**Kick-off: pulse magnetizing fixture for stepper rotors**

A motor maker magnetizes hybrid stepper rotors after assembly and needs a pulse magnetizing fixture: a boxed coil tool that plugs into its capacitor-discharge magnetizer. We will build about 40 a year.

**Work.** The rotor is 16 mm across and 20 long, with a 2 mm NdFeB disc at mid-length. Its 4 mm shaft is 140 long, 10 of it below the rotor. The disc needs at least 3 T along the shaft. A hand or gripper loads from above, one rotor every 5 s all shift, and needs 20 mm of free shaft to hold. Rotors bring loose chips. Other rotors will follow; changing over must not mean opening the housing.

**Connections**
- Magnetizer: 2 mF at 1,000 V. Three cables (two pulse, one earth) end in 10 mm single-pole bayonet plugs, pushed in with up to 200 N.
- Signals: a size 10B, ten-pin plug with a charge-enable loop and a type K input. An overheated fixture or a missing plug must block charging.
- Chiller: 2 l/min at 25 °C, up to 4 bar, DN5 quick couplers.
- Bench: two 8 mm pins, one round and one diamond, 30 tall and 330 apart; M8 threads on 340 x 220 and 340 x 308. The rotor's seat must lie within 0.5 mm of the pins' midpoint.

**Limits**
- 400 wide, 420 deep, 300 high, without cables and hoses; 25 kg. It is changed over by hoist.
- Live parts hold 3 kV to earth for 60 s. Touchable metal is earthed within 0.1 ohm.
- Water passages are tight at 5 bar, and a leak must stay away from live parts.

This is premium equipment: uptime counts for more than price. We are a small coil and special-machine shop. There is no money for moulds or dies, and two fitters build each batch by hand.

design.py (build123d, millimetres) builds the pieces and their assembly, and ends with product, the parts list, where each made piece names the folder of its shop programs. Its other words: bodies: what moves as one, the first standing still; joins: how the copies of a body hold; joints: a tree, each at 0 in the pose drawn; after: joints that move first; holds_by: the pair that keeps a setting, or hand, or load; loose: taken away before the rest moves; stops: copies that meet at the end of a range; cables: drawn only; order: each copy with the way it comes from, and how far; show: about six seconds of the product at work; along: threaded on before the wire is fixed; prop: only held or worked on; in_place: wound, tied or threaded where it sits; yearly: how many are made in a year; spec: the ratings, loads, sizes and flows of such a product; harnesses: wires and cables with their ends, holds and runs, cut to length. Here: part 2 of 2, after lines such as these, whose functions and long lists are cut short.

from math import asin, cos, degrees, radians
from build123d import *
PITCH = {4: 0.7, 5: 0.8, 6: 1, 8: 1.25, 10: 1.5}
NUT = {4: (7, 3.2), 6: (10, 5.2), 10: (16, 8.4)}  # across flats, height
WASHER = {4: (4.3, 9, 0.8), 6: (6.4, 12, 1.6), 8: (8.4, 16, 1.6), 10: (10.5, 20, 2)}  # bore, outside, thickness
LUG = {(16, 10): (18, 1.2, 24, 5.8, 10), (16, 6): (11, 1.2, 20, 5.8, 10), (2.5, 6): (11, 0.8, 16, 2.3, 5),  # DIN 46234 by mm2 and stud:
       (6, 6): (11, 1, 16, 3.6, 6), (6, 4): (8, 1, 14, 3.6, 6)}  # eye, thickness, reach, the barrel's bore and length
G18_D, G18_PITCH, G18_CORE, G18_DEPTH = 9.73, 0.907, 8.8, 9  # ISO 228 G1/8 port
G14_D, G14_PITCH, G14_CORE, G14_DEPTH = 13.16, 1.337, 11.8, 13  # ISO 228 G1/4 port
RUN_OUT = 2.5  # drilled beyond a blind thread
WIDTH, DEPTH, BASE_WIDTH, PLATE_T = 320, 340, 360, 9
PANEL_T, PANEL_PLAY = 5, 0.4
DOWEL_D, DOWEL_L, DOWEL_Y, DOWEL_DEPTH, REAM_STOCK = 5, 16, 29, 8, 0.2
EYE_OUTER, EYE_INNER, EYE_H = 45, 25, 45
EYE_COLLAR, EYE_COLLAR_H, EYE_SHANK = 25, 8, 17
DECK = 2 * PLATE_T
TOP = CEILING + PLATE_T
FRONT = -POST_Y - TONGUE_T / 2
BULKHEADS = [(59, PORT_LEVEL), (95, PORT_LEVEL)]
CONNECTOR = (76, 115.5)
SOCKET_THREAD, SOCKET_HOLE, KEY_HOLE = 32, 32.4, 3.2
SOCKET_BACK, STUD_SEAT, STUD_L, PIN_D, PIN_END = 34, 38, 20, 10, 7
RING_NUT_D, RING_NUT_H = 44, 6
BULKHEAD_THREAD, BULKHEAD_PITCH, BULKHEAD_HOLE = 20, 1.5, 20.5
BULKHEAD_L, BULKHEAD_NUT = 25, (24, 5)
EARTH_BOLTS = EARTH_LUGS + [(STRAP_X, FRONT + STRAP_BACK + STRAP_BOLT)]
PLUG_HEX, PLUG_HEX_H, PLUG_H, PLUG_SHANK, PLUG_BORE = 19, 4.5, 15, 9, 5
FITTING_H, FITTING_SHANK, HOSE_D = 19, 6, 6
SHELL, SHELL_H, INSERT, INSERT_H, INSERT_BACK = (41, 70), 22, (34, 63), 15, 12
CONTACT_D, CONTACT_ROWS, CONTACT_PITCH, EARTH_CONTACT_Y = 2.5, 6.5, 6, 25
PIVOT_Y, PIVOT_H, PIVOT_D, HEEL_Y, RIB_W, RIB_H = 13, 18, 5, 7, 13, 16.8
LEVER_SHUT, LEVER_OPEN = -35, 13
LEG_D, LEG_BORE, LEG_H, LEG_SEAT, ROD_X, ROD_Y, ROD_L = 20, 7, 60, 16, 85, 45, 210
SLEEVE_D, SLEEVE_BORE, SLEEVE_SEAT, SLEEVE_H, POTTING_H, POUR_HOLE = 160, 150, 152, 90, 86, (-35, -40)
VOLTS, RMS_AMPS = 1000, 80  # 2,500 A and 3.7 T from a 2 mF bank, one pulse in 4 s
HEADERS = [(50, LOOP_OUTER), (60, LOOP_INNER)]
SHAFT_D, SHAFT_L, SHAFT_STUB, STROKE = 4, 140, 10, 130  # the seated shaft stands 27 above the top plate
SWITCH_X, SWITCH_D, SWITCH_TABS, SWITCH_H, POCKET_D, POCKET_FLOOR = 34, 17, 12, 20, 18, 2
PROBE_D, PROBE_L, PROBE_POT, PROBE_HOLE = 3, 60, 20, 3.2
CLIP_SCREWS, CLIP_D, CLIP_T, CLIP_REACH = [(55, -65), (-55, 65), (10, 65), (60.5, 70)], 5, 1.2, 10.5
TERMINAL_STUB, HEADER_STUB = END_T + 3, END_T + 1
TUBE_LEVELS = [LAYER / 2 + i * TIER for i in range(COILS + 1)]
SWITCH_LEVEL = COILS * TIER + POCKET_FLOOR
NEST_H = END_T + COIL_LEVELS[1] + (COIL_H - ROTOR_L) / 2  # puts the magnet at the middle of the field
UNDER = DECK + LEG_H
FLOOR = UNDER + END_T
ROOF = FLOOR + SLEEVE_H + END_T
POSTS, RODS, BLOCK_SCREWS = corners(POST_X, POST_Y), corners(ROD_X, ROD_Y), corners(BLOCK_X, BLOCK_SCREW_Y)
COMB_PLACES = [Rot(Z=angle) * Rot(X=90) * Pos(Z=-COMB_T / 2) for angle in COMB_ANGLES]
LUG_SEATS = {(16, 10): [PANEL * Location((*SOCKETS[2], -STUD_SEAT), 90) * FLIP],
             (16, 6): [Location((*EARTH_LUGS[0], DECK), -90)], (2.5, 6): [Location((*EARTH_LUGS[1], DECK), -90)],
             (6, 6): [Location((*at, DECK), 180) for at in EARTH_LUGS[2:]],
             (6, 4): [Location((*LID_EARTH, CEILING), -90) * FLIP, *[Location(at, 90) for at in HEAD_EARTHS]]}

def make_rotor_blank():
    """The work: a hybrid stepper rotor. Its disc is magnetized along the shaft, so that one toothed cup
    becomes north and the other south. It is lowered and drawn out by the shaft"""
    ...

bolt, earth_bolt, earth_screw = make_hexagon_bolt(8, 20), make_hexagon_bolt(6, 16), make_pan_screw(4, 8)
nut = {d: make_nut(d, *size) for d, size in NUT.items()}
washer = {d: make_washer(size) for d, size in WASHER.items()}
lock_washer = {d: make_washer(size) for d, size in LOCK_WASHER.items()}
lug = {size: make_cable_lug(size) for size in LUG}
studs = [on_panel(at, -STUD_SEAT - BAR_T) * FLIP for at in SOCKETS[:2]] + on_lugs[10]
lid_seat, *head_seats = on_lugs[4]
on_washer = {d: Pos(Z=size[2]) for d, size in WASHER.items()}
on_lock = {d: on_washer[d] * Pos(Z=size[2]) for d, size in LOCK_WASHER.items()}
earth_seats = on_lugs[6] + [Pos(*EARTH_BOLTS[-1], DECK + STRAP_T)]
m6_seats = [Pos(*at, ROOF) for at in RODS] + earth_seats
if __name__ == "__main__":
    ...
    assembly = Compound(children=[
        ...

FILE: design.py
        *[seat * lug[6, 6] for seat in LUG_SEATS[6, 6]],  # Cable lug 6 M6
        *[seat * lug[6, 4] for seat in LUG_SEATS[6, 4]],  # Cable lug 6 M4
        *[place * washer[10] for place in studs],  # Washer M10
        *[place * on_washer[10] * lock_washer[10] for place in studs],  # Lock washer M10
        *[place * on_lock[10] * nut[10] for place in studs],  # Nut M10
        *[place * washer[6] for place in m6_seats],  # Washer M6
        *[place * on_washer[6] * lock_washer[6] for place in m6_seats],  # Lock washer M6
        *[Pos(*at, ROOF) * on_lock[6] * nut[6] for at in RODS],  # Nut M6
        *[place * on_lock[6] * earth_bolt for place in earth_seats],  # Earth bolt
        lid_seat * on_lock[4] * earth_screw,  # Lid earth screw-1
        *[place * on_lock[4] * earth_screw for place in head_seats],  # Head earth screw
        Pos(Z=UNDER + NEST_H) * make_rotor_blank(),  # Rotor blank-1
    ])


def copies(name, last, first=1):
    return [f"{name}-{i}" for i in range(first, last + 1)]


def made(folder, material, finish, *threads):
    return {"folder": folder, "material": material, "finish": finish, "threads": list(threads)}


def bought(name, material, finish, grams, *threads):
    return {"bought": name, "material": material, "finish": finish, "grams": grams, "threads": list(threads)}


def thread(male, d, pitch, start, end, at=(0, 0)):
    return {"male": male, "d": d, "pitch": pitch, "from": [*at, start], "to": [*at, end]}


def put(names, way, travel):
    return {"put": [names] if isinstance(names, str) else names, "from": way, "travel": travel}


def wire_end(on, by, at, out, **more):
    return {"on": on, "by": by, "at": at, "out": out, **more}


def lug_copies(stud):
    return [name for (mm2, d), seats in LUG_SEATS.items() if d == stud for name in copies(f"Cable lug {mm2} M{d}", len(seats))]


def lug_end(on, mm2, d, n=1):
    (_, thickness, reach, bore, _), seat = LUG[mm2, d], LUG_SEATS[mm2, d][n - 1]
    mouth = (seat * Pos(reach, 0, thickness + bore / 2)).x_axis
    return wire_end(on, f"ring M{d}", list(mouth.position), list(mouth.direction), drawn=f"Cable lug {mm2} M{d}-{n}")


def clip_hold(n):
    x, y = CLIP_SCREWS[n - 1]
    return {"by": f"Cable clip-{n}", "at": [x - CLIP_REACH, y, ROOF + CLIP_T + CLIP_D / 2], "along": BEHIND}


def point(at, height=0, up=0):
    return [at[0], FRONT - height, DECK + at[1] + up]


ABOVE, BELOW, AHEAD, BEHIND, LEFT, RIGHT = [0, 0, 1], [0, 0, -1], [0, -1, 0], [0, 1, 0], [-1, 0, 0], [1, 0, 0]
SOCKET = "single-pole panel receptacle, 10 mm bayonet, 1000 V, 250 A"
SIGNAL = "heavy-duty connector 10B, bulkhead housing with two friction levers, 10 pins and earth, 16 A"
SIGNAL_PINS = {"PE": point(CONNECTOR, -INSERT_BACK, -EARTH_CONTACT_Y), **{
    str(n): point((CONNECTOR[0] + CONTACT_ROWS / 2, CONNECTOR[1]), -INSERT_BACK, (3 - n) * CONTACT_PITCH) for n in (1, 2, 3, 4)}}
GLASS_EPOXY, BLACK_LAMINATE = "#b5c48e plastic", "#1e1d1d plastic"

product = {
    "name": "Water-cooled pulse magnetizing fixture",
    "yearly": 40,
    "pieces": {
        "Sole plate": made("sole_plate", "aluminium 6061-T6", "aluminium", *[thread(False, 6, PITCH[6], 0, PLATE_T, at) for at in RODS]),
        "Base plate": made("base_plate", "aluminium 6061-T6", "aluminium",
                           *[thread(False, 6, PITCH[6], 0, PLATE_T, at) for at in EARTH_BOLTS]),
        "Top plate": made("top_plate", "aluminium 6061-T6", "aluminium"),
        "Corner post": made("corner_post", "aluminium 6061-T6", "aluminium"),
        "Locating block": made("locating_block", "stainless steel 304", "stainless"),
        "Front panel": made("front_panel", "phenolic laminate", BLACK_LAMINATE),
        "Rear panel": made("rear_panel", "phenolic laminate", BLACK_LAMINATE),
        "Side panel": made("side_panel", "phenolic laminate", BLACK_LAMINATE),
        "Splash wall": made("splash_wall", "PC V0", "clear"),
        "Red coding ring": made("coding_ring", "ABS V0", "#c8202f plastic"),
        "Blue coding ring": made("coding_ring", "ABS V0", "#0a7fd6 plastic"),
        "Green coding ring": made("coding_ring", "ABS V0", "#10b45a plastic"),
        "Bulkhead": made("bulkhead", "brass C360", "nickel", thread(True, BULKHEAD_THREAD, BULKHEAD_PITCH, -RUN_OUT, -BULKHEAD_L)),
        "Leg": made("leg", "pultruded GRP", GLASS_EPOXY),
        "Lower end plate": made("lower_end_plate", "G10 laminate", GLASS_EPOXY),
        "Upper end plate": made("upper_end_plate", "G10 laminate", GLASS_EPOXY),
        "Sleeve": made("sleeve", "filament-wound GRP", GLASS_EPOXY),
        "Potting": made("potting", "cast epoxy", "#7a3b22 plastic"),  # a filled class F grade of 0.8 W/mK or more
        "Liner": made("liner", "stainless steel 316", "stainless"),
        "Earth tab": made("earth_tab", "stainless steel 316", "stainless"),
        "Liner wrap": made("liner_wrap", "insulation winding", GLASS_EPOXY),
        "Coil": made("coil", "copper winding", "copper"),
        "Reinforcing ring": made("reinforcing_ring", "insulation winding", GLASS_EPOXY),
        "Insulating disc": made("insulating_disc", "G10 laminate", GLASS_EPOXY),
        "Spacer comb": made("spacer_comb", "G10 laminate", GLASS_EPOXY),
        "Series link": made("series_link", "copper ETP", "copper"),
        "Short terminal": made("short_terminal", "copper ETP", "copper"),
        "Long terminal": made("long_terminal", "copper ETP", "copper"),
        "Cooling disc": made("cooling_disc", "stainless steel 316", "stainless"),
        "Header": made("header", "copper", "copper"),
        "Nest": made("nest", "PEEK", "#b8a888 plastic"),
        "Guide bush": made("guide_bush", "acetal (POM)", "black plastic"),
        "Bus bar": made("bus_bar", "copper ETP", "red epoxy"),  # epoxy-coated between its tinned ends
        "Earth strap": made("earth_strap", "copper ETP", "tin"),
        "Socket body": bought(SOCKET, "PA6", "black plastic", 25, thread(True, SOCKET_THREAD, 1.5, -PANEL_T, -SOCKET_BACK)),
        "Socket contact": bought(SOCKET, "brass", "silver", 42, thread(True, 10, 1.5, -STUD_SEAT, -STUD_SEAT - STUD_L)),
        "Socket pin cap": bought(SOCKET, "PA6", "black plastic", 1),
        "Socket nut": bought("ring nut M32x1.5", "PA6", "black plastic", 5, thread(False, SOCKET_THREAD, 1.5, 0, RING_NUT_H)),
        "Connector gasket": bought(SIGNAL, "rubber NBR", "black rubber", 2),
        "Connector housing": bought(SIGNAL, "PA6-GF30", "#38393b plastic", 35),
        "Connector insert": bought(SIGNAL, "PC", "#cfcdc4 plastic", 40),
        "Connector contacts": bought(SIGNAL, "brass", "silver", 20),
        "Connector lever": bought(SIGNAL, "PA6-GF30", "#8d8f93 plastic", 8),
        "Coupling plug": bought("quick-coupling nipple DN5, G1/4, 10 bar", "brass", "nickel", 18,
                                thread(True, G14_D, G14_PITCH, 0, -PLUG_SHANK)),
        "Sealing ring": bought("flat sealing ring DIN 7603 14 x 18 x 1.5, copper", "copper", "copper", 1.3),
        "Bulkhead nut": bought("heavy gland lock nut M20x1.5, hexagon 24, 5 thick, brass", "brass", "nickel", 9,
                               thread(False, BULKHEAD_THREAD, BULKHEAD_PITCH, 0, BULKHEAD_NUT[1])),
        "Connector spacer": bought("plain spacer for M4, 4.3 x 8 x 5, brass, nickel-plated", "brass", "nickel", 1.5),
        "Hose fitting": bought("compression fitting G1/8 with FKM seal, 6 mm tube, straight, 16 bar, 150 C", "brass", "nickel", 17,
                               thread(True, G18_D, G18_PITCH, 0, -FITTING_SHANK)),
        "Lifting eye": bought("eye bolt DIN580 M10, 230 kg, steel C15E, zinc-plated", "forged steel C15E", "zinc steel", 93,
                              thread(True, 10, 1.5, 0, -EYE_SHANK)),
        "Thermal switch": bought("bimetal disc thermostat without bracket, 100 C, opens when hot, 10 A", "phenolic", "black plastic", 5),
        "Thermocouple": bought("sheathed thermocouple K, 3 x 60, insulated junction, with leads", "stainless steel", "stainless", 8),
        "Cable clip": bought("nylon cable clamp for a 5 mm bundle, screw M4", "PA6", "black plastic", 0.6),
        **{f"Cable lug {mm2} M{d}": bought(f"ring cable lug DIN 46234, {mm2} mm2, M{d}, tinned", "copper", "tin", mm2 / 4) for mm2, d in LUG},
        "Lock washer M4": bought("spring lock washer M4, DIN 127 B, 4.1 x 7.6 x 0.9", "stainless steel", "stainless", 0.2),
        "Lock washer M6": bought("spring lock washer M6, DIN 127 B, 6.1 x 11.8 x 1.6", "stainless steel", "stainless", 0.9),
        "Lock washer M8": bought("spring lock washer M8, DIN 127 B, 8.1 x 14.8 x 2", "stainless steel", "stainless", 1.6),
        "Lock washer M10": bought("spring lock washer M10, DIN 127 B, 10.2 x 18.1 x 2.2", "stainless steel", "stainless", 2.6),
        "Rotor blank": {**bought("hybrid stepper rotor blank 16 x 20, axial NdFeB disc, 4 mm shaft", "steel", "steel", 41), "prop": True},
        **{name: {"bought": size, "finish": "stainless"} for name, size in {
            "Post screw": "ISO10642 M6x25", "Earth bolt": "ISO4017 M6x16", "Block screw": "ISO7045 M5x30",
            "Block dowel": f"ISO2338 {DOWEL_D}x{DOWEL_L}", "Head earth screw": "ISO7045 M4x8",
            "Flange screw": "ISO7045 M4x30", "Nest screw": "ISO7045 M4x12", "Clip screw": "ISO7045 M4x12",
            "Lid earth screw": "ISO7045 M4x8", "Terminal bolt": "ISO4017 M8x20", "Tie rod": f"ROD M6x{ROD_L}",
            "Eye nut": "ISO4035 M10", **{f"Nut M{d}": f"ISO4032 M{d}" for d in NUT},
            **{f"Washer M{d}": f"ISO7089 M{d}" for d in WASHER}}.items()},
    },
    "bodies": {"frame": [], "upper lever": ["Connector lever-1"], "lower lever": ["Connector lever-2"], "work": ["Rotor blank-1"]},
    "joins": [
        # tin-silver solder, which spares the rings and leaves the terminals hard
        *[[f"Series link-{i}", f"Coil-{i + j}", "solder"] for i in (1, 2) for j in (0, 1)],
        ["Short terminal-1", "Coil-1", "solder"], ["Long terminal-1", "Coil-3", "solder"],
        # silver-brazed by torch
        *[[tube, header, "solder"] for tube in copies("Cooling disc", 4) for header in copies("Header", 2)],
        ["Earth tab-1", "Liner-1", "weld"],  # TIG, above and below
        # body, contact and cap come fixed together, in their maker's own way
        *[[f"Socket {name}-{i}", f"Socket contact-{i}", "press"] for name in ("body", "pin cap") for i in (1, 2, 3)],
        # bonded by epoxy
        ["Liner wrap-1", "Liner-1", "glue"],
        *[[f"Reinforcing ring-{i}", f"Coil-{i}", "glue"] for i in (1, 2, 3)],
        *[[f"Insulating disc-{2 * i - j}", f"Coil-{i}", "glue"] for i in (1, 2, 3) for j in (0, 1)],
        *[["Potting-1", name, "glue"] for name in [
            "Lower end plate-1", "Sleeve-1", "Liner wrap-1", "Short terminal-1", "Long terminal-1",
            *copies("Header", 2), *copies("Reinforcing ring", 3), *copies("Spacer comb", 3)]],
        ["Upper end plate-1", "Sleeve-1", "glue"],
        # bedded in silicone, which peels off for service
        ["Thermal switch-1", "Potting-1", "glue"], ["Thermocouple-1", "Sleeve-1", "glue"], ["Splash wall-1", "Base plate-1", "glue"],
        # tie rods and the post and block screws also have thread-locker
    ],
    "joints": [
        *[{"name": name, "type": "hinge", "on": "frame", "moves": name, "at": point(CONNECTOR, PIVOT_H, side * PIVOT_Y),
           "axis": [-side, 0, 0], "range": [LEVER_SHUT, LEVER_OPEN], "holds_by": [f"Connector lever-{i}", "Connector housing-1"]}
          for i, name, side in ((1, "upper lever", 1), (2, "lower lever", -1))],
        {"name": "load", "type": "slide", "on": "frame", "moves": "work", "at": [0, 0, UNDER + NEST_H], "axis": ABOVE,
         "range": [0, STROKE], "loose": True},
    ],
    "stops": [
        {"joint": "upper lever", "at": LEVER_SHUT, "between": ["Connector lever-1", "Connector housing-1"]},
        {"joint": "lower lever", "at": LEVER_SHUT, "between": ["Connector lever-2", "Connector housing-1"]},
        {"joint": "load", "at": 0, "between": ["Rotor blank-1", "Nest-1"]},
    ],
    "order": [
        {"group": "cooler", "steps": [
            {"put": copies("Header", 2)}, put(copies("Cooling disc", 4), LEFT, 30)]},
        *[{"group": f"pancake {i}", "steps": [  # banded on the winding mandrel, with the tails in slots of its cheeks
            {"put": [f"Coil-{i}"]}, {"put": [f"Reinforcing ring-{i}"], "in_place": "wound"},
            put(f"Insulating disc-{2 * i - 1}", BELOW, 20), put(f"Insulating disc-{2 * i}", ABOVE, 20)]} for i in (1, 2, 3)],
        {"group": "bore", "steps": [
            {"put": ["Liner-1"]}, put("Earth tab-1", LEFT, 20), put("Liner wrap-1", BELOW, 130)]},
        {"group": "head", "steps": [
            {"put": ["Lower end plate-1"]}, put("@cooler", ABOVE, 30), put(["Short terminal-1", "Long terminal-1"], ABOVE, 100),
            *[put(f"@pancake {i}", [-0.8, 0.6, 0], 170) for i in (1, 2, 3)],
            *[put(f"Spacer comb-{i}", list(place.x_axis.direction), 40) for i, place in enumerate(COMB_PLACES, 1)],
            put(copies("Series link", 2), AHEAD, 30),
            put("Sleeve-1", ABOVE, 130), put("Upper end plate-1", ABOVE, 30), put("@bore", ABOVE, 130),
            {"put": ["Potting-1"], "in_place": "poured"},  # epoxy paste first seals the sleeve's foot and the holes
            put("Thermocouple-1", RIGHT, 70), put("Thermal switch-1", ABOVE, 50),
            put(["Nest-1", *copies("Hose fitting", 2), *copies("Bus bar", 2)], BELOW, 60), put(copies("Nest screw", 2), BELOW, 20),
            *[put(copies(name, 2), BELOW, 25) for name in ("Washer M8", "Lock washer M8", "Terminal bolt")]]},  # 12 N m
        {"group": "front", "steps": [
            {"put": ["Front panel-1"]},
            put(["Red coding ring-1", "Blue coding ring-1", "Green coding ring-1", *copies("Bulkhead", 2)], AHEAD, 40),
            *[put([f"Socket body-{i}", f"Socket contact-{i}", f"Socket pin cap-{i}"], AHEAD, 70) for i in (1, 2, 3)],
            put(copies("Socket nut", 3) + copies("Bulkhead nut", 2), BEHIND, 60),
            put(["Connector gasket-1", "Connector housing-1", "Connector insert-1", "Connector contacts-1"], AHEAD, 30),
            put(copies("Flange screw", 4), AHEAD, 40), put(copies("Connector spacer", 4), BEHIND, 20),
            put("Earth strap-1", BEHIND, 40), put(copies("Bulkhead nut", 4, 3), BEHIND, 30),
            put(copies("Sealing ring", 2), AHEAD, 20), put(copies("Coupling plug", 2), AHEAD, 20),
            put(copies("Hose fitting", 4, 3), BEHIND, 20),
            *[put(copies(name, 4), BEHIND, 20) for name in ("Washer M4", "Lock washer M4", "Nut M4")],
            put(copies("Connector lever", 2), AHEAD, 30)]},  # they clip over their pivots
        {"group": "lid", "steps": [
            {"put": ["Top plate-1"]}, put(copies("Lifting eye", 2), ABOVE, 30),
            *[put(names, BELOW, 20) for names in (copies("Eye nut", 2), "Cable lug 6 M4-1", "Washer M4-5", "Lock washer M4-5", "Lid earth screw-1")]]},
        {"put": ["Base plate-1"]}, put(copies("Corner post", 4), ABOVE, 20),
        put(copies("Post screw", 4), BELOW, 30), put("Sole plate-1", BELOW, 20),
        put(copies("Block dowel", 4), ABOVE, 20), put(copies("Locating block", 2), ABOVE, 30), put(copies("Block screw", 4), ABOVE, 40),
        put(copies("Tie rod", 4), ABOVE, 30), put(copies("Leg", 4), ABOVE, 200), put("@front", ABOVE, 210),
        put("Splash wall-1", ABOVE, 210), put("@head", ABOVE, 180),
        *[put(copies(name, 4), ABOVE, 30) for name in ("Washer M6", "Lock washer M6", "Nut M6")],  # 4 N m
        put(copies("Cable clip", 4), ABOVE, 30), put(copies("Washer M4", 11, 8), ABOVE, 30), put(copies("Clip screw", 4), ABOVE, 30),
        put(lug_copies(10), BEHIND, 22), put(lug_copies(6) + lug_copies(4)[1:], ABOVE, 20),  # they come crimped on their wires
        *[put(copies(name, 3), BEHIND, 22) for name in ("Washer M10", "Lock washer M10", "Nut M10")],
        put(copies("Washer M4", 7, 6) + copies("Washer M6", 10, 5), ABOVE, 20),
        put(copies("Lock washer M4", 7, 6) + copies("Lock washer M6", 10, 5), ABOVE, 20),
        put(copies("Head earth screw", 2) + copies("Earth bolt", 6), ABOVE, 20),
        put(["Rear panel-1", *copies("Side panel", 2), "Guide bush-1"], ABOVE, 210),
        # the panels square the posts, whose lower screws are then tightened through the sole plate
        put("@lid", ABOVE, 30), put(copies("Post screw", 8, 5), ABOVE, 30), put("Rotor blank-1", ABOVE, STROKE),
    ],
    "show": [
        {"move": {"upper lever": LEVER_OPEN, "lower lever": LEVER_OPEN, "load": STROKE}, "seconds": 1.5},
        {"move": {"upper lever": LEVER_SHUT, "lower lever": LEVER_SHUT}, "seconds": 1},
        {"move": {"load": 0}, "seconds": 1.5}, {"move": {"load": 0}, "seconds": 0.5}, {"move": {"load": STROKE}, "seconds": 1.5},
    ],
    "harnesses": [
        *[{"name": name, "after": "Earth bolt-1",
           "ends": {"head": wire_end(f"Hose fitting-{i + 1}", "fitting", [*HEADERS[i], FLOOR - HEADER_STUB - FITTING_H], BELOW),
                    "panel": wire_end(f"Hose fitting-{i + 3}", "fitting", point(BULKHEADS[i], -BULKHEAD_L - FITTING_H), BEHIND)},
           "runs": [["head", length, via, "panel"]],
           "cables": [{"kind": "PFA hose 6x4", "d": HOSE_D, "from": "head", "to": "panel"}]}
          for i, name, length, via in ((0, "Water in", 185, [53, -10, 26]), (1, "Water out", 170, [64, -35, 29]))],
        {"name": "Main earth", "after": "Earth bolt-1",
         "ends": {"socket": lug_end("Socket contact-3", 16, 10), "stud": lug_end("Earth bolt-1", 16, 6)},
         "runs": [["socket", 250, [16, -116, 100], [55, -103, 116], [106, -94, 62], "stud"]],
         "wires": [["PE", "socket.1", "stud.1", "16 mm2 green-yellow"]]},
        {"name": "Lid earth", "after": "Earth bolt-1",
         "ends": {"stud": lug_end("Earth bolt-3", 6, 6), "lid": lug_end("Lid earth screw-1", 6, 4)},
         "holds": {"clip": clip_hold(2)},
         "runs": [["stud", 225, [-68, 112, 120], "clip", 200, [-110, -20, ROOF + 9], "lid"]],
         "wires": [["PE", "stud.1", "lid.1", "6 mm2 green-yellow"]]},
        {"name": "Liner earth", "after": "Earth bolt-1",  # it bears the whole bank if the winding fails to the bore
         "ends": {"stud": lug_end("Earth bolt-4", 6, 6, 2), "liner": lug_end("Head earth screw-1", 6, 4, 2)},
         "holds": {"clip": clip_hold(3)},
         "runs": [["stud", 225, [-3, 112, 120], "clip", 61, "liner"]],
         "wires": [["PE", "stud.1", "liner.1", "6 mm2 green-yellow"]]},
        {"name": "Cooler earth", "after": "Earth bolt-1",  # on one header only, so that it closes no loop
         "ends": {"stud": lug_end("Earth bolt-5", 6, 6, 3), "header": lug_end("Head earth screw-2", 6, 4, 3)},
         "holds": {"clip": clip_hold(4)},
         "runs": [["stud", 222, [48, 114, 120], "clip", 16, "header"]],
         "wires": [["PE", "stud.1", "header.1", "6 mm2 green-yellow"]]},
        {"name": "Signals", "after": "Earth bolt-1",
         "ends": {"insert": wire_end("Connector insert-1", "ferrule", point(CONNECTOR, -INSERT_BACK), BEHIND, pins=SIGNAL_PINS),
                  "switch": wire_end("Thermal switch-1", "spade 6.3", [SWITCH_X, 0, FLOOR + SWITCH_LEVEL + SWITCH_H - 4], ABOVE,
                                     row=RIGHT, pitch=SWITCH_TABS),
                  "probe": wire_end("Thermocouple-1", "lead", [SLEEVE_D / 2 + PROBE_POT, 0, FLOOR + TUBE_LEVELS[2]], RIGHT),
                  "stud": lug_end("Earth bolt-2", 2.5, 6)},
         "holds": {"clip": clip_hold(1), "fork": {"at": point(CONNECTOR, -INSERT_BACK - 30), "along": BEHIND}},
         "runs": [["insert", 26, "fork", 105, "clip", 80, "switch"],
                  ["fork", 140, [112, -45, 140], "probe"], ["fork", 168, [122, -104, 80], "stud"]],
         "wires": [["INTERLOCK", "insert.1", "switch.1", "0.75 mm2 white", 0.1], ["INTERLOCK_RETURN", "insert.2", "switch.2", "0.75 mm2 brown", 0.1],
                   ["TC+", "insert.3", "probe.1", "AWG24 green PTFE", 0.001], ["TC-", "insert.4", "probe.2", "AWG24 white PTFE", 0.001],
                   ["PE", "insert.PE", "stud.1", "1.5 mm2 green-yellow"]]},
    ],
    "spec": {
        # peak volts and mean watts; fuse, crowbar diode and dump resistor are in the magnetizer
        "size": [BASE_WIDTH, None, TOP + EYE_H], "grams": 20000, "volts": VOLTS, "watts": 250,
        "mates": [*[[name, "G1/4 port"] for name in copies("Bulkhead", 2)],
                  *[[f"Header-{i}", "G1/8 port", [*at, FLOOR - HEADER_STUB], BELOW] for i, at in enumerate(HEADERS, 1)]],
        "flows": [{"of": "water", "bar": 4, "bore": 4, "in": point(BULKHEADS[0], PLUG_H), "out": point(BULKHEADS[1], PLUG_H)}],
        "loads": [*[{"on": name, "newtons": 400, "way": ABOVE} for name in copies("Lifting eye", 2)],
                  {"on": "Top plate-1", "newtons": 500, "way": ABOVE},  # eddy currents repel it at each pulse
                  *[{"on": name, "newtons": 250, "way": BEHIND} for name in copies("Socket body", 3, 2)],
                  {"in": "Header-1", "bar": 6}, {"in": "Cooling disc-1", "bar": 6}],
    },
}
